Subject: Gun reciprocator for our powder booths

We build small powder-coating booths for job coaters. We need a floor-standing vertical reciprocator that strokes automatic powder guns up and down while parts pass on the conveyor. We expect to take about 150 a year. Our customers weigh price against downtime, so this should be a solid middle-priced machine.

The lowest nozzle position must be no more than 620 mm above the floor, with at least 950 mm of working stroke from there. Nozzles must reach at least 600 mm ahead of the base. Each machine carries two guns and has two spare stations, all four 250 mm apart side by side, so that the guns can be moved to suit the work. Allow 2 kg per station for a gun and its hoses. The carriage itself must take 25 kg at its middle, for heads that some customers add. Top speed is 0.8 m/s. The load must stay up if the power fails.

Supply is a 220 V single-phase outlet, and the drive is to be rated 750 W. Powder hoses of 16 mm outside diameter, air tubes and gun cables arrive along the floor, where people will tread on them. One person must be able to move the machine 400 mm to and from the booth with everything connected.

The base must fit within 800 x 800 mm, the height within 2.1 m and the mass within 250 kg. Powder dust gets everywhere. The control cabinet must meet IP54, and a 12 mm test finger must not reach the drive. The emergency stop must latch, with no restart by itself. Our booth fence keeps people away from the moving guns.

We understand that you cut, form, weld, machine, paint and wire in house, and have regular suppliers of castings, mouldings, gears, rubber, electronics and standard drive parts.

## Design

## What the stroke and the load ask for

I give the carriage 1,200 mm between its buffers and use 1,060 mm, which leaves 70 mm at each end to brake in. The nozzles then work from 549 to 1,609 mm above the floor.

I estimate the carriage with rods and guns at 22 kg. With 25 kg added and an 8 kg counterweight, the drive holds (22 + 25 - 8) x 9.81 = 383 N. An emergency ramp from 0.8 m/s in 0.13 s means 6.2 m/s², so the guide and arms are sized for about 1.6 times the static load.

## Lifting in powder dust

| Choice | Option | Result |
|---|---|---|
| Lift | Roller chain | Chosen: ends on a pin in an eye; 10A breaks at 21.8 kN |
| | Toothed belt | Strong enough, but four ends each need a toothed clamp |
| | Ball screw, 25 mm lead | Needs 1,920 rpm; a 22 mm core over 1.4 m whirls near 1,360 unless its ends are clamped, and its grease holds powder |
| Guide | Rollers on a square tube | Chosen: run dry on unmachined tube |
| | Profiled ball rails | Need straight machined seats over 1.4 m, and grease that holds powder |
| Holding | 15:1 worm, spring brake | Chosen |
| | 50:1 worm, to resist running back | At 38 rpm it needs a 400 mm sprocket; the column is 325 deep |

The chain runs in two lengths between carriage and counterweight. Sprockets of 24 teeth have a pitch diameter of 121.6 mm. This puts the rear strand on the mast's axis and the line of the front strand 22.6 mm ahead of the carriage's front yoke.

The counterweight is an 85 mm square bar, 140 long, inside the mast. Balancing all 22 kg would take about 390 mm of bar. The tube is 1,431 long and the weight moves 1,200, so at most 231 mm is free.

## Force at the chain

The 750 W motor gives 5.1 N m. Through 15:1 at 80% that is 61 N m, or 1,000 N at the chain. At 68 Hz the carriage runs at 0.8 m/s and 740 N remains against the 383 N needed. The difference accelerates carriage, weight and rotor.

The brake holds 7.5 x 15 / 0.0608 = 1,850 N. I allow a peak of 1,100 N; the 0.13 s ramp needs 55 x 6.2 + 383 = 724 N. The rotor, about 0.002 kg m² as drawn, adds 3.0 N m to the motor's 2.9: 5.9 N m, less what friction takes in a stop, against 5.6 at 150% and 68 Hz: too close to call the ramp shown. At 1,100 N the 25 mm drive shaft sees 24 MPa in bending and 22 MPa in torsion at the reducer's face, together 45 MPa; tripled for the sharp shoulder, that is still light against C45's 250 or so in fatigue.

## Keeping the guns steady

The mast is a 100 x 100 x 4 tube. The loaded carriage bends it with 461 N x 285 mm = 131 N m, which moves its top 0.3 mm. Eight polyamide rollers, two to a face and 112 mm apart in height, take the couple. Each turns on two 6902 bearings. Set screws adjust them, and a worn roller leaves through a window in its yoke; for the front two, the chain bolts must come out first. That frees carriage and counterweight, so a 16 mm C45 pin goes through the mast under both before the bolts are touched. The screen needs a service height for this, where both undersides stand about 945 mm up, 4 mm above the pin. At worst the loaded carriage bends the pin with 461 N x 118 mm = 54 N m, or 135 MPa. The pin, not in the model yet, is to come in the box and goes in by the rear door, and at 350 mm it is too long for the door to close on it.

Two 6 mm arms come out through slots in the column's sides and carry the holder plate. A 30 x 3 aluminium tube holds four 20 mm rods. Tube, rods and clamps stay bare, so that they are earthed through the holder. The tube is light but soft in twist: with guns on the two outer stations it turns 10,700 N mm x (855 + 605) mm / 1.22 x 10⁹ N mm² = 0.013 rad, so the outer nozzle sags about 9 mm from twist alone. The clamps can trim this out, but the guns will bob at each reversal; how far, and whether a thicker tube is needed, must be worked out.

## Standing still, then rolling

Four wheels sit in fixed forks under a 700 mm square deck, and four screwed feet carry the machine at work. Four turns lift a foot 7 mm. Four loaded stations tip the machine sideways with 24 N m about the feet, against about 540 N m from the base's weight.

A floor duct is screwed down on each side of the platform, and a trough hangs on each side of the column. The hoses leave the duct on the guns' side, rise in a free loop to the trough on that side, then pass through a cable chain to the holder. I allow about 650 mm of loop; a 450 mm push should use about 580.

## Closing the column

The column's panels are 1,538 mm tall, longer than our brake, so flat sheets are welded to box posts. Rubber lips close the slots, backed by steel strips 10 mm apart. A 6 mm arm passes with 2 mm a side. The front cover sits on shims, 2 mm as drawn and 0 to 4 mm as the slot needs.

## Pieces and processes

At 150 a year no mould or press tool pays. Most pieces are laser-cut sheet, with most bends at stock radii; slots take up the scatter of welding.

| Pieces | Material | Process |
|---|---|---|
| Deck, forks, hood lugs | S235 | laser, bend, weld, powder coat |
| Holder arms, trough brackets | S235 | laser, bend, drill or tap, powder coat |
| Sensor, switch, socket and resistor brackets | DC01 | laser, bend, zinc plate |
| Beams, mast | S235 tube | saw, drill the mast, weld |
| Stand legs, gear seat, carriage, yokes | S235 | laser, bend, weld all but the gear seat, zinc plate |
| Housings, column panels, console, ducts | DC01, mostly 2 mm | laser, bend, weld all but the ducts and screwed covers, powder coat |
| Shafts | C45 | turn or face, mill key seats |
| Counterweight | S235 bar | saw, drill, tap |
| Rollers | PA6 | turn |
| Axle spacers | 11SMnPb30 | turn |
| Weight guides | acetal | laser, drill |
| Rods, clamps, saddles | 6061-T6 | saw, drill, mill |

Bought parts include the brake motor, size 50 worm reducer, chain, sprockets, pedestal bearings, wheels, feet, buffers, cable chain, guns and switchgear.

## Wiring and stopping

An inverter makes three phases from 220 V. A contactless five-turn sensor on the drive shaft reads the height; the travel is 1,200 / 381 = 3.15 turns. Proximity switches trip 1 mm past each end of the stroke and cut that direction in hardware. The ramp takes 0.8 x 0.13 / 2 = 52 mm, and the buffers stand 72 to 73 mm away, so about 25 ms is left for delays.

The stop button, rear door switch and braking resistor's thermostat share the contactor's coil loop. A start button pulls the contactor in, and an auxiliary contact then holds it. After a stop or a power cut it stays out until someone presses start, and the controller then waits for the screen. Three keyed plugs part the console from the base.

## Building and servicing it

1. Weld the platform; fit wheels and feet.
2. Screw down the gearmotor with shaft and sprocket, then couple the sensor.
3. Lower the stand over it and slide on the carriage.
4. Lower the head with top shaft, upper chain and counterweight as one; link the lower chain and tension both at the carriage.
5. Fit front housing, column, arms, shims and front cover, then hood and console, troughs, holder and guns.
6. On site, level the feet and screw down the ducts.

The rear door, the cap's lid and the sensor's cover open the drive for service.

## Check against the brief

- **Lowest nozzle 620 mm, stroke 950 mm:** met, 549 and 1,060 mm.
- **Reach 600 mm:** met, 698 mm ahead of the base.
- **Two guns, four stations at 250 mm, 2 kg each:** met; four loads put 38 N m, or 24 MPa, in the cross tube, against about 95 in fatigue. The cable chain takes two powder hoses and one sleeve, so the spare stations are for moving guns, not for four at once.
- **25 kg at the carriage's middle:** shown for the drive at steady speed and for the arms: in the ramp 375 N x 114 mm twists each arm to 42 MPa, against about 135 for S235. Whether the rollers creep flat under up to 1,170 N at a standstill isn't worked out yet. The gun rods are not for this load.
- **0.8 m/s:** met at steady speed; reversals and the 0.13 s ramp to be recalculated with the rotor, then tested. A longer ramp can use the 110 mm of spare stroke.
- **Load stays up:** met, 1,850 N against 383 N.
- **220 V, 750 W:** met, a 750 W motor on a single-phase inverter.
- **Base and height:** met, 700 x 700 mm and 1,885 mm over the lid's screws. The ducts reach beyond the base and take 892 mm of floor across their lids; whether they count towards the 800 mm has to be asked.
- **250 kg:** estimated at 226 kg with ducts; to be weighed.
- **400 mm move by one person:** 450 mm laid out; push force and hose loops to be tested.
- **Treading on hoses:** missed. The ducts' lids cover the run but not the rising loop. A rail on the floor must keep feet off the loop, but be no more than 300 mm high, because the gun rods' clamps come down to about 390 mm at the lower buffers; its place has to be worked out from the loop's sweep over the 450 mm push, and it takes more floor.
- **IP54 and test finger:** to be tested. Play in the strips' screw holes would open an 11 mm gap to 12. The strips stand 10 mm apart, or 10 + 1 = 11 mm with play, and since welding can scatter by the 2 mm either way that our slots allow, the front cover's shims are chosen so that a 12 mm pin stays out all along the slot. The arm keeps a nominal 2 mm a side, so it must be checked for rubbing over the whole travel. The buyer must also say whether the machine stands in dust zone 22, for which no part is specified.
- **Latching stop, no restart:** met by the coil loop. The loop closes again when the stop button is released, and without more "no restart" would rest on the controller's software. So the contactor holds itself in through an auxiliary contact, and pulls in only at a start button; both add to the console's cost.
- **150 a year:** no tooling needed; shop hours for three a week and a zinc plater are still to be settled.
- **Middle price:** not costed; quotes and hours are needed.

Two more weak spots remain. If the hardware stop also fails, hitting the buffers at full speed overloads the drive; reducer, shaft, keys and gear seat must then be inspected. The brake holds the load through these, so before release the blow must be calculated, and softer buffers with more room to give fitted if any of these could break. Loose ducts would slide underfoot, so three screws hold each one, which means drilling the customer's floor; screws and plugs come in the box. With the feet raised 7 mm, their pads pass lower than the lids' lips and 25 mm from the ducts' walls; at 5 mm a slightly skewed push would jam a foot against a fixed wall.

## The rail beside the hoses: not yet drawn

The model that follows still lacks the floor rail that keeps feet off the hoses' loop. It keeps someone from being hurt, so it holds up the reciprocator's release.

design.py (build123d, millimetres) builds the pieces and their assembly, and ends with product, the parts list, where each made piece names the folder of its shop programs. Its other words: bodies: what moves as one, the first standing still; joins: how the copies of a body hold; joints: a tree, each at 0 in the pose drawn; loops: pins that close a linkage; couples: gears, screws, belts and cables; rolls: how it runs on the floor; cables: drawn only; order: each copy with the way it comes from, and how far; show: about six seconds of the product at work; along: threaded on before the wire is fixed; beside: lies by the product; bends: pressed aside as the other moves; carries: the load of its use; yearly: how many are made in a year; spec: the ratings, loads, sizes and flows of such a product; drives: what moves each axis; tools: tool points with their payload; unit: two parts of one bought reducer or screw. Part 1 of 4:

FILE: design.py
"""Vertical reciprocator for powder coating guns: a chain-driven lift in a column, on a wheeled platform that stands on four jack feet."""

from collections import defaultdict
from functools import cache
from math import acos, atan2, cos, degrees, dist, hypot, pi, radians, sin, sqrt, tan

from build123d import *


# Stock. The guns point to -x, the console faces +x, the near side is -y.
SHEET, STRIP, FLAT, PLATE, THICK, BLOCK = 2, 3, 4, 6, 8, 12
BEND_R = {SHEET: 2, STRIP: 3, FLAT: 4, PLATE: 8, THICK: 12}  # inside radius on the brake
CLEAR = {3: 3.4, 4: 4.5, 5: 5.5, 6: 6.6, 8: 9, 10: 11, 12: 13}  # ISO 273 medium, but fine for M12
PITCH = {3: 0.5, 4: 0.7, 5: 0.8, 6: 1, 8: 1.25, 10: 1.5, 12: 1.75}
CLINCH, STANDOFF_HOLE = {4: (5.4, 7.9, 2), 6: (8.7, 11, 4)}, {3: 4.2, 5: 7.1, 6: 8.7}  # clinch nuts: hole, body, height
PLAY = 4  # the length of a slot that takes up the scatter of welding
EDGE = 0.2  # cut edges that a hand meets are broken so much

# Hose ducts: they are screwed to the floor, and the platform rolls between them
DUCT_X, DUCT_Y, DUCT_W, DUCT_H, LID_END, LID_LIP = (-810, 180), 396, 92, 38, -40, 12
DUCT_SCREWS = [(x, 31) for x in (60, 420, 930)]  # beside the hoses; the screws and their plugs come in the box
TRIM = (84, 10, 6)  # on the lid's end

# Platform
DECK, DECK_TOP, DECK_R, SKIRT_BOTTOM = 700, 120, 27, 75
DECK_T = 10
DECK_UNDER = DECK_TOP - DECK_T
BEAM_X, BEAM_W, BEAM_H = 130, 40, 30
VENT_X, VENT_Y, VENT = (-20, 10, 40, 180, 210, 240, 270, 300), -120, (8, 140)
KNOB_X, KNOB_Y, KNOB_D, KNOB_TOP = 300, 295, 62, 186
FOOT_D, FOOT_H, FOOT_SOLE, BOSS_D, BOSS_H = 60, 22, 6, 25, 18  # jack feet
GAUGE, WHEELBASE, WHEEL_D, TYRE_W, TYRE_T = 500, 450, 100, 40, 8
AXLE_Z, WHEEL_HUB, SLEEVE_D = WHEEL_D / 2, (40, 44), (15, 22)
FORK_L, FORK_HALF, FORK_NOSE, FORK_KNEE = 80, 40, 18, 4

# Guide rollers
BEARING = (15, 28, 7)  # 6902-2RS
ROLLER_D, RIM_W, WEB_BORE, SEAT_D, YOKE_HALF = 44, 44, 24, 27.9, 40  # the seat is a press fit on the outer ring
SEAT_FLOOR = RIM_W / 2 - BEARING[2]
SPACER_D, SPACER_BORE, PILOT_D, SPACER_FLANGE, AXLE_HOLE = 18, 10.2, 14.97, (22, 2), 18.2
# The two pilots meet, so the bolt loads neither the bearings nor the yoke, which may be bent wide or narrow
PILOT_L, SPACER_L = RIM_W / 2 + 0.1, YOKE_HALF + 0.3 + SPACER_FLANGE[1]

# Housings
HOUSING_Y, HOUSING_TOP, SEAM_X, HOOD_X, BEVEL = 240, 340, 26, 335, 40
HOUSING_H = HOUSING_TOP - DECK_TOP
LEDGE_Y, NOTCH_Y = 138, 149  # under the column
POSTS, POST_D = ((-127, -187), (-60, 187)), 16
SEAM_SCREW = (38, 172)  # x, z
LUG_W, LUG_H = 30, 66
HATCH_Z, HATCH, HATCH_LAP, PLUG_HATCH = 250, 160, 22, (190, 250)  # covers over the sensor and the plugs

# Column
FRONT_X, BACK_X, COLUMN_Y, COLUMN_TOP = -250, 75, 155, 1880
SLOT_X, SLOT_TOP = (-228, -205), 1660
COLUMN_H = COLUMN_TOP - SHEET - HOUSING_TOP
CORNER, CORNER_WALL, CORNER_R = 20, 1.5, 3  # box posts beside the slots
LIP_EDGE, LIP_BOTTOM, STRIP_GAP = 29, 342, 10  # steel strips behind the rubber lips keep a finger out
SHIM = (12, 6.4, 2)  # behind the front cover at each screw: 0 to 4 thick, as the slot needs
LIP_ROOT, LIP_LEAN, LIP_BITE, LIP_RAMP = 9.5, 9.5, 0.3, 40  # the lips lean outward and close on each other
CAP_LID = 240  # over the top bearings and the chain
LIP_SCREW_Z, TAPPING, TAPPING_PILOT = range(480, 1621, 228), (3.5, 9.5), 2.7
BAR_H, TIE_LUG, STRAP_X, STRAP_W, STRAP_Y = 40, (40, 24), -155, 20, (117, 140)
STRAP_Z, LOW_SCREW_Z = 390, 384  # where the column is tied to the stand
CLIP_X, CLIP_Z, CLIP_OFF = 46, (620, 1100, 1500), 12
HEAD_SCREW_Y, HEAD_SCREW_Z, PANEL_SCREW_Y = 67, 1742, 105
DOOR_W, DOOR_H, DOOR_T, DOOR_Z, DOOR_LAP, DOOR_SWING = 240, 720, 10, 1232, 15, 108
DOOR_GAP, BUMPER, BUMPER_AT = 1, 10, (-110.5, 150)  # two rubber bumpers press the latch against the wall
HINGE_AT, HINGE_D, HINGE_L, HINGE_DZ = (83, 128), 13, 45, 220
LATCH_Y, LATCH_W, LATCH_H, LATCH_STUD = -80, 22, 68, 43
GUARD_AT, GUARD, GUARD_STUD = (-94, 903), (30, 85, 30), (22, 858)  # door switch: y and z of its slot, its size, its studs
ACTUATOR, ACTUATOR_FOOT, ACTUATOR_STUD = (12, 28), (24, 24), (12, 16)
DOOR_STUD, BACK_STUD, FRONT_STUD, HEAD_EARTHS = (90, 1540), (125, 1540), (-90, 1790), ((0, 90), (-208, -90))  # earth points

# Drive
CHAIN_P, TEETH, CHAIN_PIN = 15.875, 24, 5.08  # ISO 606 10A
UPPER_CHAIN, LOWER_CHAIN = (27, 56), (56, 27)  # pitches from the sprocket to the carriage and to the weight
EYE, EYE_NECK, CHAIN_BOLT_L = (13, 13.4), 10, 70
CHAIN_R = CHAIN_P / 2 / sin(pi / TEETH)
MM_PER_DEGREE = TEETH * CHAIN_P / 360
MAST_X, MAST, MAST_WALL, MAST_R = -45, 100, 4, 8
SHAFT_X, STRAND_X, DRIVE_Z = MAST_X - CHAIN_R, MAST_X - 2 * CHAIN_R, 250
SPROCKET_T, HUB_D, HUB_L = 8.8, 56, 21
SHAFT_BORE, SHAFT_D, COLLAR_D, STUB_D = 25, 24.98, 32, 5.98
KEY_W, KEY_H, KEY_DEPTH = 8, 7, 4  # DIN 6885 A for a 25 shaft
GEAR_Y, RATIO, WORM_DROP, GEAR_FOOT, GEAR_HALF, GEAR_HUB, GEAR_FLANGE = 80, 15, 50, 84, 60, 46, 80  # worm reducer, size 050
GEAR_BOLTS, GEAR_SOLE = (80, 70), 7
FLANGE_D, FLANGE_PCD, SPIGOT_D, MOTOR_SHAFT, MOTOR_D = 120, 100, 80, 19, 154  # IEC 80 B14
WORM_Z, MOTOR_X = DRIVE_Z - WORM_DROP, SHAFT_X + GEAR_FLANGE
MOTOR_GLAND, BOX_GLAND_Y, DECK_EARTH = (170, 90), -15, (275, 180)
RESISTOR_AT, RESISTOR, RESISTOR_SCREW, RESISTOR_FOOT = (166, -100, 255), (165, 60, 30), 76, 26  # upright, under the hood's top
PLUGS = {"Motor": (170, 22), "Signal": (208, 16), "Door": (236, 12)}  # x and thread
SOCKET_Y, SOCKET_Z, SHELF_X, SHELF_Y, SOCKET_COLLAR, SOCKET_TAIL = 188, 200, (150, 252), (168, 206, 234), 3, 18
SEAT_L, SEAT_HALF, SEAT_FOOT, SEAT_SCREW = 130, 52, 30, (52, 70)
SEAT_H = DRIVE_Z - GEAR_FOOT - DECK_TOP
SPROCKET_KEY, GEAR_KEY = (-10.5, 25), (GEAR_Y, 70)  # middle along the shaft, length
RING_Y, RING_T, RING_GROOVE = GEAR_Y + GEAR_HUB, 1.2, (23.9, 1.3)  # DIN 471 25 x 1.2
SHAFT_Y = (-28, 131, 145)  # near end, shoulder of the stub, far end
COUPLING_Y, COUPLING_L, SENSOR_Y, SENSOR_FOOT, SENSOR_W = 133, 25, 167, 36, 50
SENSOR_BODY = (28, 30)
IDLER_L, BLOCK_Y, BLOCK_H, BLOCK_BOLTS, BLOCK_FOOT, BLOCK_SLOT = 196, 72, 36.5, 105, 15, (13, 6)  # UCP205

# Mast and stand
FOOT_TOP, MAST_TOP, FRAME_Y = 324, 1755, 127
IDLER_Z = MAST_TOP + BLOCK + BLOCK_H
LEG_X, LEG_HALF, LEG_SHOULDER, LEG_FLANGE, LEG_SCREW, ARCH_R = (-240, 60), 228, 270, 52, 36, 72
MOTOR_ARCH = MOTOR_D + 12  # the motor comes out through the rear leg
LEG_SCREW_Y, CABLE_HOLE = (-194, 194), (205, 160, 20)
TAB_W, TAB_H, TAB_SCREW, TAB_PLAY = 76, 32, (22, 18), 0.3  # each tab stands clear of the tube's raw bore, until its screws draw the wall in
TAB_Y = MAST / 2 - MAST_WALL - TAB_PLAY
RISER_W, RISER_STEP, RISER_KNEE = 22, 6, 350  # the risers step back where they pass the housings
CHAIN_WAY, MAST_NOTCH = 30, (40, 16)
# Two buffers of hard rubber stand 3 to 4 beyond each end of the travel, and can give 13 before metal meets metal
BUFFER_X, BUFFER_Y, BUFFER, BUFFER_SEAT, BUFFER_WELL = -190, 55, (40, 30), (40, 70, 15), 50
LIMIT_X, LIMIT_Y, LIMIT_W, LIMIT_FOOT, LIMIT_PITCH = -115, 121, 44, 43, 22  # the switch stands 2 off its flag, and senses to 5
OVERRUN = 70  # beyond each limit switch, to brake from full speed ahead of the buffers
LIMIT_SLOT, LIMIT_H, LIMIT_LEAD = (OVERRUN + 14, OVERRUN + 44), OVERRUN + 54, 4  # a switch trips when steel comes within 4 of its axis
WEIGHT, WEIGHT_L, WEIGHT_Z, WEIGHT_TAP, GUIDE, GUIDE_T, GUIDE_SCREW = 85, 140, 801, 30, 90.5, 10, 28
SEAM_RELIEF = (2, 12)
PROP_Y, PROP_Z, PROP_D = 31.5, 934, 17  # for a 16 pin under carriage and counterweight, when both undersides stand at 945.5

# Carriage
LIFT = (-825, 375)  # 1,200 of travel between the buffers: the arms stop 17.5 short of each end of their slots
STROKE = (LIFT[0] + OVERRUN, LIFT[1] - OVERRUN)  # 1,060 of working stroke between the limit switches
CARRIAGE_Z, CARRIAGE_H, CARRIAGE_HALF, MAST_WINDOW = 1258, 176, 101, 108
ROLLER_AT, ROLLER_DZ, YOKE_TIP, YOKE_BACK, YOKE_WINDOW, SETTER_AT = (MAST + ROLLER_D) / 2, 56, 56, 99, 46, 28
YOKE_H = CARRIAGE_H - 2 * PLATE
FLAG_W, CARRIAGE_POST = 24, (55, 95)
LIMIT_Z = [CARRIAGE_Z + end + s * (CARRIAGE_H / 2 + LIMIT_LEAD + 1) for end, s in zip(STROKE, (-1, 1))]  # a plate's edge trips it 1 past the end, and the flag keeps it so
HOLDER_Z, HOLDER_H, HOLDER_X, HOLDER_Y = 1225, 85, -300, 326
WING_Y, WING_RISE = 220, 26  # the wings' lower edges rise toward their tips
HOLDER_BACK, HOLDER_EARTH = HOLDER_X + THICK, (-226, 1254)  # y, z
ARM_X, ARM_ROOT, ARM_Y, ARM_TIP = sum(SLOT_X) / 2, 55, 162, 215
ARM_SCREW, HOLDER_SCREW = (75, 26), (196, 28)  # y, half the distance in z
CARRIAGE_FRONT = ARM_X + PLATE / 2

# Rods and guns
CROSS_X, CROSS_Z, CROSS_D, CROSS_L, ROD_WALL = -330, 1248, 30, 2070, 3
SADDLE_Y, SADDLE_L, SADDLE_W, SADDLE_GAP, SADDLE_SCREW = 110, 70, 30, 2, 24
ROD_Y, ROD_Z, ROD_D, ROD_X = [-980 + 250 * k for k in range(4)], 1284, 20, (-665, -165)
ROD_RISE, BORE_PLAY, SLIT = ROD_Z - CROSS_Z, 0.15, 2
CLAMP_W, CLAMP_T, CLAMP_Z, PINCH_Z = 40, 30, (-32, 62), (-23, 54)  # from the cross rod's axis
MOUNT_X, MOUNT_W, MOUNT_T, ROD_SCREW_X, GUN_SCREW_X = (-740, -620), 24, 10, (-652, -632), (-728, -710)
GUN_Z, GUN_X, GUN_D = 1304, (-1048, -970, -774, -700), 50  # tip, barrel, body, rear face
GUN_Y, MOUNT_Z = ROD_Y[:2], ROD_Z - ROD_D / 2 - MOUNT_T
HOSE_Z, HOSE_D = 1316, 16

# Hose troughs and cable chain
TROUGH_Y, TROUGH_W, TROUGH_H, TROUGH_START = 280, 100, 40, (64, 994)
TROUGH_RUN = ((30, -55, 45), (4, -70, 130), (4, -77, 60), (520, 22, 2), (36, 0, 0))  # straight, turn, inside radius
BRACKET_H, BRACKET_SIDE, BRACKET_SCREW, BRACKET_PAIR = 30, 112, (-25, 15), 18
LINK_P, LINK_H, LINK_W, LINK_BAR, LINK_CHEEK, LINK_PIN, LINK_PLAY = 40, 35, 73, 3.5, 4, 12, 0.2
LINK_BEND = 42  # the most that one link folds against the next, for R55; the stops that let it fold one way only are left out
LINK_TURNS = (4, 9, 13, 15, 14, 13, 12, 12, 13, 14, 15, 15, 13, 12, 9, 6)  # as the first links hang
START_SCREW, END_X, END_Z, END_BOLTS, END_BOLT_OFF = 42, -258, 1184, (31, 56), 8
SHROUD_X, SHROUD_CUT = -231, (40, 30)  # the bracket round the chain's end: its back, and the corner that is cut off its cheeks

# Console
CONSOLE_X, CONSOLE_Y, CONSOLE_TOP, SLOPE_X, SLOPE, DROP = (79, 277), 140, 770, 134, 40, 14
CONSOLE_H = CONSOLE_TOP - HOUSING_TOP
EAVES = CONSOLE_TOP - (CONSOLE_X[1] - SLOPE_X) * tan(radians(SLOPE))
SCREEN, SCREEN_T, SCREEN_DOWN, SCREEN_BODY, SCREEN_SCREW = (200, 120), 8, 81, (168, 92), (182, 90)
COVER_SCREW_Y, COVER_SCREW_Z, TONGUE_Y, TONGUE_W = 97, 624, 90, 20
WINDOW_Y, WINDOW_Z = 126, (356, 609)  # in the frame behind the cover
FOAM_W, FOAM_T, FOAM_GAP = 8, 6, 4  # the cover's seal is squeezed by a third
FLOOR_SCREWS = [(x, y) for x in (118, 235) for y in (-112, 112)]
SMALL_GLANDS = {"sensor": (168, 40), "lower limit": (196, 40), "upper limit": (224, 40), "door": (252, 40),
                "earth": (200, -80), "resistor": (256, -52), "thermostat": (256, -80)}
MAINS_GLAND, MAIN_SWITCH, EARTH_STUD, STOP_BUTTON, START_BUTTON = (238, 385), (238, 440), (215, 354), (232, 632), (232, 582)  # x, z on the far side
FILTERS = {"Filter fan": (146, 410), "Outlet filter": (143, 640)}  # x, z on the far side
FILTER, FILTER_HOLE, FILTER_SCREW, FILTER_MAT, FAN_DEPTH = 116, 92, 104, 83, 35
HOOD_STUD = (200, -45)
COVER_STUD, CONTACTS = (60, 400), (30, 40, 36)  # y, z
PANEL_X, PANEL_Z, PANEL, PANEL_SCREW = 91, 485, (244, 244), (228, 228)  # mounting plate
BOARD_AT, BOARD, BOARD_SCREW, BOARD_T = (-54, 552), (120, 80), (110, 70), 1.6
# The board's terminals: place along the edge, lower or upper edge
TERMINALS = {"power": (-36, -1), "sensor": (-14, -1), "lower limit": (8, -1), "upper limit": (30, -1), "screen": (-22, 1), "inverter": (24, 1)}
PLUG_AT = (-250, 600, 18)
# Switchgear on the mounting plate: y, z, width, height, depth
DIN_AT, DIN_L, DIN_SCREW, DIN = (-45, 420), 120, 20, (35, 27, 7.5)  # top-hat rail, IEC 60715
INVERTER_SCREWS = [(-28, 59), (28, -59)]
MODULES = {"Power supply": (-85, DIN_AT[1], 17.5, 90, 56), "Contactor": (-45, DIN_AT[1], 17.5, 85, 66), "Auxiliary contact": (-58.5, DIN_AT[1], 9, 85, 66),
           "Terminal block": (-25, DIN_AT[1], 17.5, 60, 45), "Fuse holder": (-5, DIN_AT[1], 17.5, 80, 62)}
GEAR = MODULES | {"Inverter": (80, 520, 68, 128, 142)}

X, Y, Z = Vector(1, 0, 0), Vector(0, 1, 0), Vector(0, 0, 1)
SIDES = (-1, 1)
CUT = Mode.SUBTRACT


# Features


def frame(at, up=Z, along=None):
    """A place whose z points along up."""
    return Plane(Vector(at), x_dir=along or (Y if abs(up.X) > 0.5 else X), z_dir=up).location


def block(x, y, z, mode=Mode.ADD):
    with Locations(tuple(sum(span) / 2 for span in (x, y, z))):
        Box(*(abs(b - a) for a, b in (x, y, z)), mode=mode)


def about(size):
    return (-size / 2, size / 2)


def boss(points, way, d, length, mode=Mode.ADD):
    with Locations(*[frame(p, way) for p in points]):
        Cylinder(d / 2, length, align=(Align.CENTER, Align.CENTER, Align.MIN), mode=mode)


def drill(points, way, d, depth):
    boss(points, way, d, depth, CUT)


def slots(points, way, along, d, length, depth):
    """Long holes; length is between their centres."""
    with BuildSketch(*[Plane(frame(p, way, along)) for p in points]) as sketch:
        SlotCenterToCenter(length, d)
    extrude(sketch.sketch, amount=depth, dir=way, mode=CUT)


def blind_tap(points, way, d, depth):
    """A blind thread, its core drilled three pitches deeper."""
    drill(points, way, d, depth)
    drill(points, way, round(d - PITCH[d] + 0.01, 1), depth + 3 * PITCH[d])


def grid(a, b):
    return [(i * a / 2, j * b / 2) for i in SIDES for j in SIDES]


def outline(points, plane=Plane.XY, r=0, corners=None):
    """A polygon, with the numbered corners (or all) rounded."""
    with BuildSketch() as sketch:
        with BuildLine():
            Polyline(*points, close=True)
        make_face()
        if r:
            wanted = [points[k] for k in corners or range(len(points))]
            fillet([v for v in sketch.vertices() if any(dist((v.X, v.Y), p) < 0.01 for p in wanted)], r)
    return plane * sketch.sketch


def turned(points):
    """Half a section (r, z), to revolve about z."""
    return outline(points, Plane.XZ)


def folded(points, t, plane=Plane.XY, radii=None, depth=None):
    """The section of a bent sheet: one face follows the points, and the metal lies to their left."""
    points, depth = [Vector(*p) for p in points], depth or t
    ways = [(b - a).normalized() for a, b in zip(points, points[1:])]
    left = [Z.cross(w) for w in ways]
    mitres = [left[0], *((a + b) / (1 + a.dot(b)) for a, b in zip(left, left[1:])), left[-1]]
    other = [p + m * depth for p, m in zip(points, mitres)]
    bends = [(r, a.cross(b).Z > 0) for r, a, b in zip(radii or [BEND_R[t]] * len(ways), ways, ways[1:])]
    with BuildSketch() as sketch:
        with BuildLine():
            FilletPolyline(*points, radius=[r + depth * to_left for r, to_left in bends])
            FilletPolyline(*other, radius=[r + depth * (not to_left) for r, to_left in bends])
            Line(points[0], other[0])
            Line(points[-1], other[-1])
        make_face()
    return plane * sketch.sketch


def box_tube(w, h, wall, r, plane=Plane.XY):
    with BuildSketch(plane) as sketch:
        RectangleRounded(w, h, r)
        RectangleRounded(w - 2 * wall, h - 2 * wall, r - wall, mode=CUT)
    return sketch.sketch


def tube(d, bore, length):
    with BuildPart() as p:
        with BuildSketch():
            Circle(d / 2)
            Circle(bore / 2, mode=CUT)
        extrude(amount=length)
    return p.part


def hexagon(af, z=0):
    with BuildSketch(Plane.XY.offset(z)) as sketch:
        RegularPolygon(af / 2, 6, major_radius=False)
    return sketch.sketch


def break_edges(faces, size):
    """Chamfer round these faces; 0 leaves them as they come off the machine."""
    if size:
        chamfer([edge for face in faces for edge in face.edges()], size)


def flat_sides(p):
    return p.faces().sort_by(SortBy.AREA)[-2:]


def keyway(middle, length):
    """A key's outline on the floor of its seat, on the +x side of a shaft along z."""
    with BuildSketch(Plane.YZ.offset(SHAFT_BORE / 2 - KEY_DEPTH)) as sketch:
        with Locations((0, middle)):
            SlotOverall(length, KEY_W, rotation=90)
    return sketch.sketch


def keyed_bore():
    """A hub's bore with its keyway toward +x."""
    with BuildSketch() as sketch:
        Circle(SHAFT_BORE / 2)
        Rectangle(SHAFT_BORE / 2 + KEY_H - KEY_DEPTH + 0.3, KEY_W, align=(Align.MIN, Align.CENTER))
    return sketch.sketch


def upright(w, h, r=6):
    """A tab that is welded on along y = 0."""
    return outline([(-w / 2, 0), (w / 2, 0), (w / 2, h), (-w / 2, h)], r=r, corners=(2, 3))


# Hose ducts: x from the end at the booth


@cache
def make_duct(edge=EDGE):
    with BuildPart() as p:
        half = DUCT_W / 2
        extrude(folded([(-half, DUCT_H), (-half, 0), (half, 0), (half, DUCT_H)], SHEET, Plane.YZ), amount=DUCT_X[1] - DUCT_X[0], dir=X)
        break_edges(p.faces().filter_by(Axis.X) + p.faces().group_by(Axis.Z)[-1], edge)
        drill(DUCT_SCREWS, Z, CLEAR[6], SHEET)
    return p.part


@cache
def make_duct_lid(edge=EDGE):
    with BuildPart() as p:
        half = DUCT_W / 2 + 2 * SHEET
        extrude(folded([(half, -LID_LIP), (half, 0), (-half, 0), (-half, -LID_LIP)], SHEET, Plane.YZ), amount=LID_END - DUCT_X[0], dir=X)
        break_edges(p.faces().filter_by(Axis.X) + p.faces().group_by(Axis.Z)[0], edge)
    return p.part


# Platform

KNOBS = grid(2 * KNOB_X, 2 * KNOB_Y)
SEAT_SCREWS = [(SHAFT_X + x, GEAR_Y + y) for x, y in grid(2 * SEAT_SCREW[0], 2 * SEAT_SCREW[1])]
LEG_SCREWS = [(x + LEG_SCREW, y) for x in LEG_X for y in LEG_SCREW_Y]
SENSOR_SCREWS = [(s * 14, SENSOR_FOOT - 12) for s in SIDES]
SHELF_SCREWS = [(x, SHELF_Y[2] - 11) for x in (SHELF_X[0] + 12, SHELF_X[1] - 12)]


@cache
def make_deck(edge=EDGE):
    with BuildPart() as p:
        with BuildSketch():
            RectangleRounded(DECK, DECK, DECK_R)
            with Locations(*[(x, VENT_Y) for x in VENT_X]):
                SlotOverall(VENT[1], VENT[0], rotation=90, mode=CUT)  # the motor's air
        extrude(amount=DECK_T)
        drill(KNOBS, Z, CLEAR[12], DECK_T)
        drill(SEAT_SCREWS + LEG_SCREWS, Z, 8, DECK_T)
        drill([(SHAFT_X + x, SENSOR_Y + y) for x, y in SENSOR_SCREWS] + SHELF_SCREWS, Z, 6, DECK_T)
        drill([DECK_EARTH], Z, 5, DECK_T)
        break_edges(flat_sides(p), edge)
    return p.part


@cache
def make_knob_boss():
    return tube(BOSS_D, 12, BOSS_H)


@cache
def make_skirt(edge=EDGE):
    """Half of the band under the deck's edge."""
    with BuildPart() as p:
        half = DECK / 2
        extrude(folded([(0, -half), (half, -half), (half, half), (0, half)], STRIP, radii=[DECK_R - STRIP] * 2), amount=DECK_UNDER - SKIRT_BOTTOM, dir=Z)
        break_edges(p.faces().filter_by(Axis.Z), edge)
    return p.part


BEAM_L = DECK - 2 * STRIP - 40


@cache
def make_beam():
    with BuildPart() as p:
        extrude(box_tube(BEAM_W, BEAM_H, STRIP, 2 * STRIP), amount=BEAM_L / 2, both=True)
    return p.part


@cache
def make_fork():
    """About the wheel's axle."""
    top = DECK_UNDER - AXLE_Z
    with BuildPart() as p:
        extrude(folded([(FORK_HALF, -FORK_NOSE), (FORK_HALF, top), (-FORK_HALF, top), (-FORK_HALF, -FORK_NOSE)], FLAT, Plane.YZ), amount=FORK_L / 2, both=True)
        taper = [(FORK_NOSE, -FORK_NOSE), (FORK_L / 2, -FORK_KNEE), (FORK_L / 2, -FORK_NOSE)]
        for s in SIDES:
            extrude(outline([(s * x, z) for x, z in taper], Plane.XZ), amount=FORK_HALF, both=True, mode=CUT)
        drill([(0, -FORK_HALF, 0)], Y, CLEAR[10], 2 * FORK_HALF)
    return p.part


@cache
def make_post(high):
    with BuildPart() as p:
        boss([(0, 0, 0)], Z, POST_D, high)
        blind_tap([(0, 0, high)], -Z, 6, 14)
    return p.part


def make_housing_post():
    return make_post(HOUSING_H - SHEET)


@cache
def make_hood_lug():
    with BuildPart() as p:
        extrude(upright(LUG_W, LUG_H), amount=THICK, dir=Z)
        drill([(0, SEAM_SCREW[1] - DECK_TOP)], Z, 6, THICK)
    return p.part


# Drive


@cache
def make_gear_seat():
    a, b = SEAT_HALF, SEAT_HALF + SEAT_FOOT
    hat = [(-b, 0), (FLAT - a, 0), (FLAT - a, SEAT_H - FLAT), (a - FLAT, SEAT_H - FLAT), (a - FLAT, 0), (b, 0)]
    with BuildPart() as p:
        extrude(folded(hat, FLAT, Plane.YZ), amount=SEAT_L / 2, both=True)
        drill(grid(*GEAR_BOLTS) + grid(2 * SEAT_SCREW[0], 2 * SEAT_SCREW[1]), Z, CLEAR[8], SEAT_H)
    return p.part


@cache
def make_drive_shaft():
    """Along z, from the chain's middle plane."""
    near, step, far = SHAFT_Y
    r, collar, stub = SHAFT_D / 2, COLLAR_D / 2, STUB_D / 2
    a, b = SPROCKET_T / 2, GEAR_Y - GEAR_HUB
    with BuildPart() as p:
        revolve(turned([(0, near), (r - 1, near), (r, near + 1), (r, a), (collar, a), (collar, b), (r, b), (r, step - 1), (r - 1, step),
                        (stub, step), (stub, far - 0.5), (stub - 0.5, far), (0, far)]), Axis.Z)
        with BuildSketch(Plane.XY.offset(RING_Y)):
            Circle(collar)
            Circle(RING_GROOVE[0] / 2, mode=CUT)
        extrude(amount=RING_GROOVE[1], mode=CUT)
        for key in (SPROCKET_KEY, GEAR_KEY):
            extrude(keyway(*key), amount=KEY_H, mode=CUT)
    return p.part


@cache
def make_top_shaft():
    with BuildPart() as p:
        Cylinder(SHAFT_D / 2, IDLER_L)
        chamfer(p.edges().filter_by(GeomType.CIRCLE), 1)
        extrude(keyway(*SPROCKET_KEY), amount=KEY_H, mode=CUT)
    return p.part


@cache
def make_sensor_bracket():
    high = DRIVE_Z - DECK_TOP
    with BuildPart() as p:
        extrude(folded([(0, high + 20), (0, 0), (SENSOR_FOOT, 0)], SHEET, Plane.YZ), amount=SENSOR_W / 2, both=True)
        drill([(0, 0, high)], Y, 10.5, SHEET)
        drill(SENSOR_SCREWS, Z, CLEAR[6], SHEET)
    return p.part


@cache
def make_socket_bracket():
    """The leads from the console are plugged in here, behind a cover in the hood."""
    inner, web, outer = SHELF_Y
    shelf = SOCKET_Z - DECK_TOP - SHEET
    with BuildPart() as p:
        extrude(folded([(inner, shelf), (web, shelf), (web, 0), (outer, 0)], SHEET, Plane.YZ.offset(SHELF_X[0])), amount=SHELF_X[1] - SHELF_X[0], dir=X)
        for x, d in PLUGS.values():
            drill([(x, SOCKET_Y, shelf)], Z, d + 0.2, SHEET)
        drill(SHELF_SCREWS, Z, CLEAR[6], SHEET)
    return p.part


RESISTOR_SCREWS = [(RESISTOR_AT[0] + s * RESISTOR_SCREW, RESISTOR_AT[2]) for s in SIDES]
NEAR_SCREWS, FAR_SCREWS = ([(x, y) for x, y in FLOOR_SCREWS if y * s > 0] for s in SIDES)


@cache
def make_resistor_bracket():
    """From the underside of the hood's top, where the console's two near screws hold it."""
    x, y, z = RESISTOR_AT
    top = HOUSING_TOP - SHEET
    with BuildPart() as p:
        section = folded([(y, z - RESISTOR[1] / 2 - top), (y, 0), (y - RESISTOR_FOOT, 0)], SHEET, Plane.YZ.offset(x))
        extrude(section, amount=RESISTOR[0] / 2 + 2, both=True)
        drill(NEAR_SCREWS, -Z, CLEAR[6], SHEET)
        drill([(a, y, b - top) for a, b in RESISTOR_SCREWS], -Y, CLINCH[4][0], SHEET)
    return p.part


# Mast and stand: x from the mast's axis

FRAME_X = (FRONT_X + SHEET + SHIM[2] - MAST_X, BACK_X - SHEET - MAST_X)
BUFFER_AT = [(BUFFER_X, s * BUFFER_Y) for s in SIDES]
BUFFER_HOLES = [(x - MAST_X, y) for x, y in BUFFER_AT]
LIMIT_SCREWS = [(LIMIT_X - MAST_X + s * 12, LIMIT_Y + SHEET - LIMIT_FOOT + 11) for s in SIDES]
BLOCK_SCREWS = [(SHAFT_X + x, y) for x, y in grid(BLOCK_BOLTS, 2 * BLOCK_Y)]
TAB_SCREWS = [k * TAB_SCREW[0] for k in (-1, 0, 1)]


def leg(arch):
    """A portal under one end of the mast's foot."""
    high, shoulder = FOOT_TOP - BLOCK - DECK_TOP, LEG_SHOULDER - DECK_TOP
    extrude(folded([(0, high), (0, 0), (LEG_FLANGE, 0)], PLATE, Plane.XZ), amount=LEG_HALF, both=True)
    corners = [outline([(s * FRAME_Y, high), (s * LEG_HALF, shoulder), (s * LEG_HALF, high)], Plane.YZ) for s in SIDES]
    for cut in (*corners, arch):
        extrude(cut, amount=LEG_FLANGE, dir=X, mode=CUT)
    drill([(LEG_SCREW, y) for y in LEG_SCREW_Y], Z, CLEAR[8], PLATE)


@cache
def make_stand_leg():
    with BuildPart() as p:
        with BuildSketch(Plane.YZ, mode=Mode.PRIVATE) as arch:
            RectangleRounded(2 * (GEAR_Y + ARCH_R), 2 * (WORM_Z - DECK_TOP + ARCH_R), ARCH_R)
        leg(arch.sketch)
    return p.part


@cache
def make_motor_leg():
    with BuildPart() as p:
        with BuildSketch(Plane.YZ, mode=Mode.PRIVATE) as arch:
            with Locations((GEAR_Y, 0)):
                SlotCenterToCenter(2 * (WORM_Z - DECK_TOP), MOTOR_ARCH, rotation=90)
        leg(arch.sketch)
        drill([(0, CABLE_HOLE[0], CABLE_HOLE[1] - DECK_TOP)], X, CABLE_HOLE[2], PLATE)
    return p.part


def frame_plate(front):
    """The plate at each end of the mast, with a slot for the sprocket and the threads for a limit switch."""
    block((front, FRAME_X[1]), (-FRAME_Y, FRAME_Y), (0, BLOCK))
    with BuildSketch() as slot:
        with Locations((-CHAIN_R, 0)):
            RectangleRounded(2 * CHAIN_R + CHAIN_WAY, CHAIN_WAY, 6)
    extrude(slot.sketch, amount=BLOCK, mode=CUT)
    drill(LIMIT_SCREWS, Z, 5, BLOCK)


@cache
def make_mast_foot():
    with BuildPart() as p:
        frame_plate(FRAME_X[0] + RISER_STEP / 2)
        drill(BUFFER_HOLES, Z, BUFFER_WELL, BLOCK)
    return p.part


@cache
def make_riser():
    """Stands on the mast's foot and takes a screw of the front cover or of the column's back; x from that panel."""
    screw, knee = LOW_SCREW_Z - FOOT_TOP, RISER_KNEE - FOOT_TOP
    shape = [(RISER_STEP, 0), (RISER_W, 0), (RISER_W, screw + BLOCK), (0, screw + BLOCK), (0, knee + RISER_STEP), (RISER_STEP, knee)]
    with BuildPart() as p:
        extrude(outline(shape, r=3, corners=(2, 3)), amount=BLOCK / 2, both=True)
        blind_tap([(0, screw, 0)], X, 6, 14)
    return p.part


def make_strap_post():
    return make_post(STRAP_Z - FOOT_TOP)


@cache
def make_mast():
    """The top sprocket dips into a notch in its front wall."""
    high = MAST_TOP - FOOT_TOP
    with BuildPart() as p:
        extrude(box_tube(MAST, MAST, MAST_WALL, MAST_R), amount=high)
        drill([(x, -MAST / 2, high - TAB_SCREW[1]) for x in TAB_SCREWS], Y, CLEAR[4], MAST)
        drill([(-MAST / 2, 0, high - MAST_NOTCH[1])], X, MAST_NOTCH[0], MAST_WALL)
        drill([(-MAST / 2, PROP_Y, PROP_Z - FOOT_TOP)], X, PROP_D, MAST)  # beside the rollers' track
    return p.part


@cache
def make_mast_head():
    with BuildPart() as p:
        frame_plate(FRAME_X[0])
        drill(BUFFER_HOLES, Z, 8, BLOCK)
        drill([(x - MAST_X, y) for x, y in BLOCK_SCREWS], Z, 10, BLOCK)
        drill([(x - MAST_X, y) for x, y in HEAD_EARTHS], Z, 5, BLOCK)
        blind_tap([(FRAME_X[0], s * PANEL_SCREW_Y, BLOCK / 2) for s in SIDES], X, 6, 14)
    return p.part


@cache
def make_head_tab():
    """Goes inside the mast, so that the carriage runs up past it."""
    with BuildPart() as p:
        extrude(upright(TAB_W, TAB_H), amount=THICK, dir=Z)
        drill([(x, TAB_SCREW[1]) for x in TAB_SCREWS], Z, 4, THICK)
    return p.part


@cache
def make_buffer_seat():
    w, long, high = BUFFER_SEAT
    with BuildPart() as p:
        block(about(w), about(long), (0, high))
        drill([(0, 0)], Z, 8, high)
    return p.part


@cache
def make_switch_bracket():
    """Its slots set the switch's gap and its height."""
    with BuildPart() as p:
        extrude(folded([(SHEET - LIMIT_FOOT, 0), (SHEET, 0), (SHEET, LIMIT_H)], SHEET, Plane.YZ), amount=LIMIT_W / 2, both=True)
        slots([(MAST_X + x - LIMIT_X, y - LIMIT_Y) for x, y in LIMIT_SCREWS], Z, Y, CLEAR[5], PLAY, SHEET)
        slots([(x, 0, sum(LIMIT_SLOT) / 2) for x in about(LIMIT_PITCH)], Y, Z, CLEAR[3], LIMIT_SLOT[1] - LIMIT_SLOT[0], SHEET)
    return p.part


GUIDE_SCREWS = [(s * GUIDE_SCREW, 0) for s in SIDES]


@cache
def make_counterweight():
    """A chain bolt is screwed into each end."""
    with BuildPart() as p:
        Box(WEIGHT, WEIGHT, WEIGHT_L)
        for s in SIDES:
            blind_tap([(0, 0, s * WEIGHT_L / 2)], Z * -s, 10, WEIGHT_TAP)
            blind_tap([(x, y, s * WEIGHT_L / 2) for x, y in GUIDE_SCREWS], Z * -s, 6, 14)
    return p.part


@cache
def make_weight_guide():
    with BuildPart() as p:
        with BuildSketch():
            RectangleRounded(GUIDE, GUIDE, MAST_R)
            Circle(CHAIN_WAY / 2, mode=CUT)
            with PolarLocations(GUIDE / 2, 4):
                Rectangle(2 * SEAM_RELIEF[0], SEAM_RELIEF[1], mode=CUT)  # for the tube's weld seam
        extrude(amount=GUIDE_T)
        drill(GUIDE_SCREWS, Z, CLEAR[6], GUIDE_T)
    return p.part


# Carriage: x from the mast's axis


@cache
def make_carriage_plate():
    front, h = CARRIAGE_FRONT - MAST_X, CARRIAGE_HALF
    with BuildPart() as p:
        extrude(outline([(front, -h), (h / 2, -h), (h, -h / 2), (h, h / 2), (h / 2, h), (front, h)], r=6), amount=PLATE, dir=Z)
        with BuildSketch():
            RectangleRounded(MAST_WINDOW, MAST_WINDOW, MAST_R)
        extrude(amount=PLATE, mode=CUT)
        drill([(STRAND_X - MAST_X, 0)], Z, CLEAR[10], PLATE)
    return p.part


@cache
def make_roller():
    """A bearing seat at each end."""
    r, end, seat = ROLLER_D / 2, RIM_W / 2, SEAT_D / 2
    half = [(r, end - 1), (r - 1, end), (seat + 0.5, end), (seat, end - 0.5), (seat, SEAT_FLOOR), (WEB_BORE / 2, SEAT_FLOOR)]
    with BuildPart() as p:
        revolve(turned(half + [(x, -z) for x, z in reversed(half)]), Axis.Z)
    return p.part


@cache
def make_axle_spacer():
    """From the roller's middle; it goes in from outside, through the yoke and into the bearing."""
    bore, pilot, body, flange, neck = SPACER_BORE / 2, PILOT_D / 2, SPACER_D / 2, SPACER_FLANGE[0] / 2, SPACER_L - SPACER_FLANGE[1]
    with BuildPart() as p:
        revolve(turned([(bore + 0.5, 0), (pilot - 0.5, 0), (pilot, 0.5), (pilot, PILOT_L), (body - 0.5, PILOT_L), (body, PILOT_L + 0.5), (body, neck),
                        (flange, neck), (flange, SPACER_L), (bore + 0.5, SPACER_L), (bore, SPACER_L - 0.5), (bore, 0.5)]), Axis.Z)
    return p.part


@cache
def make_yoke():
    """Holds the two rollers of the mast's +x face. The setting screws push their spacers along the slots, and a worn roller comes out by its window."""
    with BuildPart() as p:
        extrude(folded([(YOKE_TIP, -YOKE_HALF), (YOKE_BACK, -YOKE_HALF), (YOKE_BACK, YOKE_HALF), (YOKE_TIP, YOKE_HALF)], FLAT), amount=YOKE_H / 2, both=True)
        slots([(ROLLER_AT, -YOKE_HALF, s * ROLLER_DZ) for s in SIDES], Y, X, AXLE_HOLE, 3, 2 * YOKE_HALF)
        with BuildSketch(Plane.YZ.offset(YOKE_BACK)):
            with GridLocations(0, 2 * ROLLER_DZ + YOKE_WINDOW, 1, 2):
                RectangleRounded(YOKE_WINDOW, 2 * YOKE_WINDOW, 2)
        extrude(amount=-FLAT, mode=CUT)
        drill([(YOKE_BACK, y, z) for y, z in grid(2 * SETTER_AT, 2 * ROLLER_DZ)], -X, 4, FLAT)
    return p.part


@cache
def make_switch_flag():
    """Stands between the plates, where the limit switches see it."""
    with BuildPart() as p:
        block(about(FLAG_W), about(YOKE_H), (0, PLATE))
    return p.part


@cache
def make_carriage_post():
    with BuildPart() as p:
        block(about(CARRIAGE_POST[1] - CARRIAGE_POST[0]), about(YOKE_H), (0, BLOCK))
        drill([(0, HOLDER_Z - CARRIAGE_Z + s * ARM_SCREW[1]) for s in SIDES], Z, 10, BLOCK)
    return p.part


@cache
def make_holder_arm():
    """Comes out through the slot and reaches round the front cover; x from the slot's middle."""
    back, front = PLATE / 2, HOLDER_BACK - ARM_X
    with BuildPart() as p:
        run = [(back, ARM_ROOT), (back, ARM_Y + PLATE), (front + PLATE, ARM_Y + PLATE), (front + PLATE, ARM_TIP)]
        extrude(folded(run, PLATE), amount=HOLDER_H / 2, both=True)
        drill([(back, ARM_SCREW[0], s * ARM_SCREW[1]) for s in SIDES], -X, CLEAR[10], PLATE)
        drill([(front, HOLDER_SCREW[0], s * HOLDER_SCREW[1]) for s in SIDES], X, CLEAR[8], PLATE)
    return p.part


SHROUD_HALF = LINK_W / 2 + LINK_PLAY + STRIP
SADDLE_SCREWS = [(y, CROSS_Z + z) for y, z in grid(2 * SADDLE_Y, 2 * SADDLE_SCREW)]


@cache
def make_holder_plate(edge=EDGE):
    low, high = about(HOLDER_H)
    wing = [(WING_Y, low), (HOLDER_Y, low + WING_RISE), (HOLDER_Y, high)]
    with BuildPart() as p:
        with BuildSketch():
            add(outline(wing + [(-y, z) for y, z in reversed(wing)], r=8))
            with Locations((0, CROSS_Z - HOLDER_Z)):
                RectangleRounded(2 * SADDLE_Y + SADDLE_W + 10, SADDLE_L + 4, 8)
        extrude(amount=THICK)
        break_edges(flat_sides(p), edge)
        drill(grid(2 * HOLDER_SCREW[0], 2 * HOLDER_SCREW[1]), Z, CLEAR[8], THICK)
        drill([(y, z - HOLDER_Z) for y, z in SADDLE_SCREWS], Z, 8, THICK)
        drill([(HOLDER_EARTH[0], HOLDER_EARTH[1] - HOLDER_Z)], Z, 5, THICK)
    return p.part


@cache
def make_chain_bracket():
    """Welded to the holder's near wing, from its back: it boxes in the cable chain's end and the hoses that leave it."""
    deep, half, low = SHROUD_X - HOLDER_BACK, SHROUD_HALF, -HOLDER_H / 2
    with BuildPart() as p:
        extrude(folded([(0, -half), (deep, -half), (deep, half), (0, half)], STRIP), amount=HOLDER_H / 2, both=True)
        extrude(outline([(0, low), (SHROUD_CUT[0], low), (0, low + SHROUD_CUT[1])], Plane.XZ), amount=half, both=True, mode=CUT)
        drill([(END_X - HOLDER_BACK - END_BOLT_OFF, -half, END_Z + b - HOLDER_Z) for b in END_BOLTS], Y, CLEAR[4], 2 * half)
    return p.part


SADDLE_T = (SADDLE_GAP / 2, HOLDER_X - CROSS_X)


@cache
def make_rod_saddle():
    """Half of a split clamp, about the cross rod's axis."""
    with BuildPart() as p:
        block(about(SADDLE_L), SADDLE_T, about(SADDLE_W))
        Hole(CROSS_D / 2)
        drill([(s * SADDLE_SCREW, 0, 0) for s in SIDES], Y, CLEAR[8], SADDLE_T[1])
    return p.part


@cache
def make_cross_rod():
    return tube(CROSS_D, CROSS_D - 2 * ROD_WALL, CROSS_L)


@cache
def make_cross_clamp():
    """The cross rod along y, a gun rod along x above it; each bore has its slit and pinch screw."""
    with BuildPart() as p:
        block(about(CLAMP_W), about(CLAMP_T), CLAMP_Z)
        drill([(0, -CLAMP_T / 2, 0)], Y, CROSS_D + BORE_PLAY, CLAMP_T)
        drill([(-CLAMP_W / 2, 0, ROD_RISE)], X, ROD_D + BORE_PLAY, CLAMP_W)
        block(about(SLIT), about(CLAMP_T), (CLAMP_Z[0], 0), CUT)
        block(about(CLAMP_W), about(SLIT), (ROD_RISE, CLAMP_Z[1]), CUT)
        for start, way, width in (((-CLAMP_W / 2, 0, PINCH_Z[0]), X, CLAMP_W), ((0, CLAMP_T / 2, PINCH_Z[1]), -Y, CLAMP_T)):
            drill([start], way, CLEAR[6], width / 2)
            drill([start], way, 6, width)
    return p.part


@cache
def make_gun_rod():
    with BuildPart() as p:
        boss([(0, 0, 0)], Z, ROD_D, ROD_X[1] - ROD_X[0])
        break_edges(p.faces().filter_by(Axis.Z), EDGE)
        drill([(-ROD_D / 2, 0, x - ROD_X[0]) for x in ROD_SCREW_X], X, CLEAR[5], ROD_D)
    return p.part


@cache
def make_gun_mount():
    """x from the rod's front end."""
    with BuildPart() as p:
        with BuildSketch():
            with Locations((sum(MOUNT_X) / 2 - ROD_X[0], 0)):
                RectangleRounded(MOUNT_X[1] - MOUNT_X[0], MOUNT_W, 6)
        extrude(amount=MOUNT_T)
        drill([(x - ROD_X[0], 0) for x in ROD_SCREW_X], Z, 5, MOUNT_T)
        drill([(x - ROD_X[0], 0) for x in GUN_SCREW_X], Z, CLEAR[5], MOUNT_T)
    return p.part


# Housings: x and y from the deck's middle, z from its top


def cover_screws(size, at=(0, 0)):
    return [(at[0] + a, at[1] + b) for a, b in grid(size - HATCH_LAP, size - HATCH_LAP)]


def hatch(size, plane, at):
    """The window under a square cover, and the holes of its clinch nuts."""
    with BuildSketch(plane) as sketch:
        with Locations(at):
            RectangleRounded(size - 2 * HATCH_LAP, size - 2 * HATCH_LAP, 10)
        with Locations(*cover_screws(size, at)):
            Circle(CLINCH[6][0] / 2)
    extrude(sketch.sketch, amount=SHEET, mode=CUT)


HATCH_SCREWS = cover_screws(HATCH, (SHAFT_X, HATCH_Z))


def housing_side(s):
    """Wall and ledge of the front housing."""
    run = [(HOUSING_Y, 0), (HOUSING_Y, HOUSING_H), (LEDGE_Y, HOUSING_H)]
    section = folded([(s * y, z) for y, z in run][::s], SHEET, Plane.YZ.offset(FRONT_X + SHEET))
    extrude(section, amount=SEAM_X - FRONT_X - SHEET, dir=X)
    drill([(*POSTS[s > 0], HOUSING_H)], -Z, CLEAR[6], SHEET)


@cache
def make_housing_near():
    with BuildPart() as p:
        housing_side(-1)
    return p.part


@cache
def make_housing_far():
    with BuildPart() as p:
        housing_side(1)
        hatch(HATCH, Plane.XZ.offset(-HOUSING_Y), (SHAFT_X, HATCH_Z - DECK_TOP))
    return p.part


@cache
def make_housing_front(edge=EDGE):
    with BuildPart() as p:
        extrude(upright(2 * HOUSING_Y, HOUSING_H, SHEET + BEND_R[SHEET]), amount=SHEET, dir=Z)
        break_edges(flat_sides(p), edge)
    return p.part


def square_cover(size, edge):
    with BuildPart() as p:
        with BuildSketch():
            RectangleRounded(size, size, 6)
        extrude(amount=SHEET)
        break_edges(flat_sides(p), edge)
        drill(cover_screws(size), Z, CLEAR[6], SHEET)
    return p.part


@cache
def make_sensor_cover(edge=EDGE):
    return square_cover(HATCH, edge)


HOOD = [(HOOD_X, 0), (HOOD_X, HOUSING_H - BEVEL), (HOOD_X - BEVEL, HOUSING_H), (SEAM_X, HOUSING_H)]
COVER_X = CONSOLE_X[1] - SHEET


@cache
def make_hood():
    """Top, bevel and back of the rear housing; the console stands on it."""
    with BuildPart() as p:
        extrude(folded(HOOD, SHEET, Plane.XZ), amount=HOUSING_Y - SHEET, both=True)
        with BuildSketch(Plane.XY.offset(HOUSING_H)):
            with Locations((SEAM_X, 0)):
                RectangleRounded(2 * (BACK_X - PLATE - SEAM_X), 2 * NOTCH_Y, 2)
            with Locations(*FLOOR_SCREWS):
                Circle(CLEAR[6] / 2)
            with Locations(*SMALL_GLANDS.values()):
                Circle(12)
            with Locations(MOTOR_GLAND):
                Circle(16)
            with Locations(HOOD_STUD):
                Circle(5 / 2)
            with Locations(*[(COVER_X + STRIP / 2 - 0.5, s * TONGUE_Y) for s in SIDES]):
                Rectangle(STRIP + 1.4, TONGUE_W + 1)
        extrude(amount=-SHEET, mode=CUT)
    return p.part


def hood_side():
    extrude(outline(HOOD + [(SEAM_X, 0)], r=SHEET + BEND_R[SHEET], corners=(1, 2)), amount=SHEET, dir=Z)
    drill([(SEAM_SCREW[0], SEAM_SCREW[1] - DECK_TOP)], Z, CLEAR[6], SHEET)


@cache
def make_hood_side(edge=EDGE):
    with BuildPart() as p:
        hood_side()
        break_edges(flat_sides(p), edge)
    return p.part


@cache
def make_hood_far_side(edge=EDGE):
    with BuildPart() as p:
        hood_side()
        break_edges(flat_sides(p), edge)
        hatch(HATCH, Plane.XY, (PLUG_HATCH[0], PLUG_HATCH[1] - DECK_TOP))
    return p.part


# Hose troughs


def course(start, legs):
    """Corners of a line that starts upward and runs through straights and arcs."""
    points, heading, before = [start], 90, 0
    for straight, turn, r in legs:
        after = (r + SHEET * (turn > 0)) * tan(radians(abs(turn) / 2))
        length, (x, z) = before + straight + after, points[-1]
        points.append((x + length * cos(radians(heading)), z + length * sin(radians(heading))))
        heading, before = heading + turn, after
    return points


TROUGH = course((0, 0), TROUGH_RUN)
TROUGH_R = [r for _, turn, r in TROUGH_RUN if turn]
TROUGH_HOLES = [(0, BRACKET_H / 2), (TROUGH[-1][0], TROUGH[-1][1] + BRACKET_H / 2)]
# Each bracket's rear face and middle height: the upper lies behind its tab, the lower in front
BRACKETS = [(TROUGH_START[0] + x + off, TROUGH_START[1] + z) for (x, z), off in zip(TROUGH_HOLES, (THICK, 0))]


@cache
def make_trough_floor(edge=EDGE):
    with BuildPart() as p:
        extrude(folded(TROUGH, SHEET, Plane.XZ, TROUGH_R), amount=TROUGH_W / 2 - SHEET, both=True)
        break_edges(p.faces().filter_by(Axis.Y) + p.faces().filter_by(Axis.Z), edge)
        upper, lower = ([(x - SHEET, s * BRACKET_PAIR, z) for s in SIDES] for x, z in TROUGH_HOLES)
        drill(upper, X, CLEAR[6], 2 * SHEET)
        slots(lower, X, Z, CLEAR[6], PLAY, 2 * SHEET)
    return p.part


@cache
def make_trough_cheek(edge=EDGE):
    straight, _, r = TROUGH_RUN[0]
    with BuildPart() as p:
        extrude(folded(TROUGH[:-1], SHEET, radii=TROUGH_R[:-1], depth=TROUGH_H), amount=SHEET, dir=Z)
        mouth = [(r, straight), (r - 100, straight + 100 * tan(radians(18))), (r - 100, -1), (r, -1)]
        extrude(outline(mouth), amount=SHEET, dir=Z, mode=CUT)
        break_edges(flat_sides(p), edge)
    return p.part


@cache
def make_trough_bracket():
    reach, upper, lower = TROUGH_Y - COLUMN_Y, BRACKETS[0][0], BRACKETS[1][0]
    with BuildPart() as p:
        extrude(folded([(-BRACKET_SIDE, 0), (0, 0), (0, reach + TROUGH_W / 2 - SHEET)], THICK), amount=BRACKET_H / 2, both=True)
        slots([(x - (upper + lower) / 2, 0, 0) for x in BRACKET_SCREW], Y, X, CLEAR[6], upper - lower + PLAY, THICK)
        drill([(0, reach + s * BRACKET_PAIR, 0) for s in SIDES], -X, 6, THICK)
    return p.part


# Column, from the housing's top. It is longer than the brake, so flat panels are welded to box posts

BRACKET_SCREWS = [(x, z) for _, z in BRACKETS for x in BRACKET_SCREW]
BAR_X = (SLOT_X[1] + CORNER, BACK_X - SHEET)
GUARD_STUDS = [(GUARD_AT[0] + y, GUARD_STUD[1]) for y in about(GUARD_STUD[0])]

ACTUATOR_STUDS = [(GUARD_AT[0] + y, GUARD_AT[1] + ACTUATOR_STUD[1]) for y in about(ACTUATOR_STUD[0])]
LIP_H, LIP_SCREW = COLUMN_TOP - 2 * SHEET - LIP_BOTTOM, (SLOT_X[1] - SLOT_X[0] + CORNER) / 2


@cache
def make_column_side(edge=EDGE):
    slot = SLOT_TOP - HOUSING_TOP
    with BuildPart() as p:
        shape = [(SLOT_X[1], 0), (BACK_X, 0), (BACK_X, COLUMN_H), (SLOT_X[0], COLUMN_H), (SLOT_X[0], slot), (SLOT_X[1], slot)]
        extrude(outline(shape), amount=SHEET, dir=Z)
        break_edges(flat_sides(p), edge)
        drill([(x, z - HOUSING_TOP) for x, z in BRACKET_SCREWS], Z, CLEAR[6], SHEET)
    return p.part


@cache
def make_column_bar():
    """Runs from the post to the back inside each side, and carries a trough bracket."""
    with BuildPart() as p:
        block(BAR_X, about(BAR_H), about(THICK))
        drill([(x, 0, -THICK / 2) for x in BRACKET_SCREW], Z, 6, THICK)
    return p.part


@cache
def make_side_lug():
    """Two more hang from the mast's head, for the screws high on the column's back."""
    with BuildPart() as p:
        extrude(upright(*TIE_LUG), amount=THICK, dir=Z)
        drill([(0, COLUMN_Y - SHEET - STRAP_Y[1])], Z, 6, THICK)
    return p.part


@cache
def make_side_strap():
    """Ties the free corner of a column side to a post on the mast's foot."""
    with BuildPart() as p:
        with BuildSketch():
            RectangleRounded(STRAP_W, STRAP_Y[1] - STRAP_Y[0] + STRAP_W, 4)
        extrude(amount=FLAT)
        slots([(0, y) for y in about(STRAP_Y[1] - STRAP_Y[0])], Z, Y, CLEAR[6], PLAY, FLAT)
    return p.part


@cache
def make_column_back():
    with BuildPart() as p:
        with BuildSketch():
            Rectangle(2 * (COLUMN_Y - SHEET), COLUMN_H, align=(Align.CENTER, Align.MIN))
            with Locations((0, DOOR_Z - HOUSING_TOP)):
                RectangleRounded(DOOR_W - 2 * DOOR_LAP, DOOR_H - 2 * DOOR_LAP, 10, mode=CUT)
        extrude(amount=SHEET)
        slots([(s * HEAD_SCREW_Y, HEAD_SCREW_Z - HOUSING_TOP) for s in SIDES], Z, Y, CLEAR[6], PLAY, SHEET)
        slots([(s * PANEL_SCREW_Y, LOW_SCREW_Z - HOUSING_TOP) for s in SIDES], Z, Y, CLEAR[6], PLAY, SHEET)
        drill([(y, z - HOUSING_TOP) for y, z in GUARD_STUDS], Z, 4, SHEET)
        drill([(BACK_STUD[0], BACK_STUD[1] - HOUSING_TOP)], Z, 5, SHEET)
    return p.part


@cache
def make_column_cap(edge=EDGE):
    with BuildPart() as p:
        block((FRONT_X, BACK_X), (-COLUMN_Y, COLUMN_Y), (0, SHEET))
        break_edges(flat_sides(p), edge)
        hatch(CAP_LID, Plane.XY, (SHAFT_X, 0))
    return p.part


@cache
def make_cap_lid(edge=EDGE):
    return square_cover(CAP_LID, edge)


@cache
def make_column_post():
    with BuildPart() as p:
        extrude(box_tube(CORNER, CORNER, CORNER_WALL, CORNER_R), amount=COLUMN_H)
        drill([(CORNER / 2, 0, z - HOUSING_TOP) for z in LIP_SCREW_Z], -X, TAPPING_PILOT, CORNER_WALL)
    return p.part


PANEL_SCREWS = [(s * PANEL_SCREW_Y, z) for s in SIDES for z in (LOW_SCREW_Z, MAST_TOP + BLOCK / 2)]


@cache
def make_front_panel(edge=EDGE):
    with BuildPart() as p:
        block((CORNER_R - COLUMN_Y, COLUMN_Y - CORNER_R), (0, COLUMN_H), (0, SHEET))
        break_edges(flat_sides(p), edge)
        slots([(y, z - HOUSING_TOP) for y, z in PANEL_SCREWS], Z, Y, CLEAR[6], PLAY, SHEET)
        drill([(FRONT_STUD[0], FRONT_STUD[1] - HOUSING_TOP)], Z, 5, SHEET)
    return p.part


LIP_HOLES = [(LIP_SCREW, z - LIP_BOTTOM, -SHEET / 2) for z in LIP_SCREW_Z]


@cache
def make_slot_strip():
    """x from the slot's middle."""
    with BuildPart() as p:
        block((STRIP_GAP / 2, LIP_EDGE), (0, LIP_H), about(SHEET))
        drill(LIP_HOLES, Z, CLEAR[4], SHEET)
    return p.part


@cache
def make_door():
    """A shallow tray; its face is z = 0."""
    corner = SHEET + BEND_R[SHEET] + 0.5
    with BuildPart() as p:
        block(about(DOOR_W), about(DOOR_H), (-DOOR_T, 0))
        fillet(p.edges().group_by(Axis.Z)[-1], SHEET + BEND_R[SHEET])
        with BuildPart(mode=CUT) as hollow:
            block(about(DOOR_W - 2 * SHEET), about(DOOR_H - 2 * SHEET), (-DOOR_T, -SHEET))
            fillet(hollow.edges().group_by(Axis.Z)[-1], BEND_R[SHEET])
        with Locations(*grid(DOOR_W, DOOR_H)):
            Box(2 * corner, 2 * corner, 2 * DOOR_T, mode=CUT)
        with BuildSketch():
            with Locations((LATCH_Y, 0)):
                RectangleRounded(LATCH_W + 0.5, LATCH_H + 0.5, 4)
        extrude(amount=-SHEET, mode=CUT)
        drill([(LATCH_Y, s * LATCH_STUD) for s in SIDES] + [(y, z - DOOR_Z) for y, z in ACTUATOR_STUDS], -Z, 4, SHEET)
        drill([(DOOR_STUD[0], DOOR_STUD[1] - DOOR_Z)], -Z, 5, SHEET)
    return p.part


# Console: x and y from the deck's middle, z from the housing's top

ROOF = [(CONSOLE_X[1], EAVES - DROP - HOUSING_TOP), (CONSOLE_X[1], EAVES - HOUSING_TOP), (SLOPE_X, CONSOLE_H), (CONSOLE_X[0], CONSOLE_H)]
DOWNHILL = Vector(cos(radians(SLOPE)), 0, -sin(radians(SLOPE)))
SCREEN_PLANE = Plane(Vector(SLOPE_X, 0, CONSOLE_H) + DOWNHILL * SCREEN_DOWN, x_dir=Y, z_dir=DOWNHILL.cross(Y))
PANEL_POSTS = [(y, PANEL_Z + z) for y, z in grid(*PANEL_SCREW)]
BOARD_POSTS = [(BOARD_AT[0] + y, BOARD_AT[1] + z) for y, z in grid(*BOARD_SCREW)]
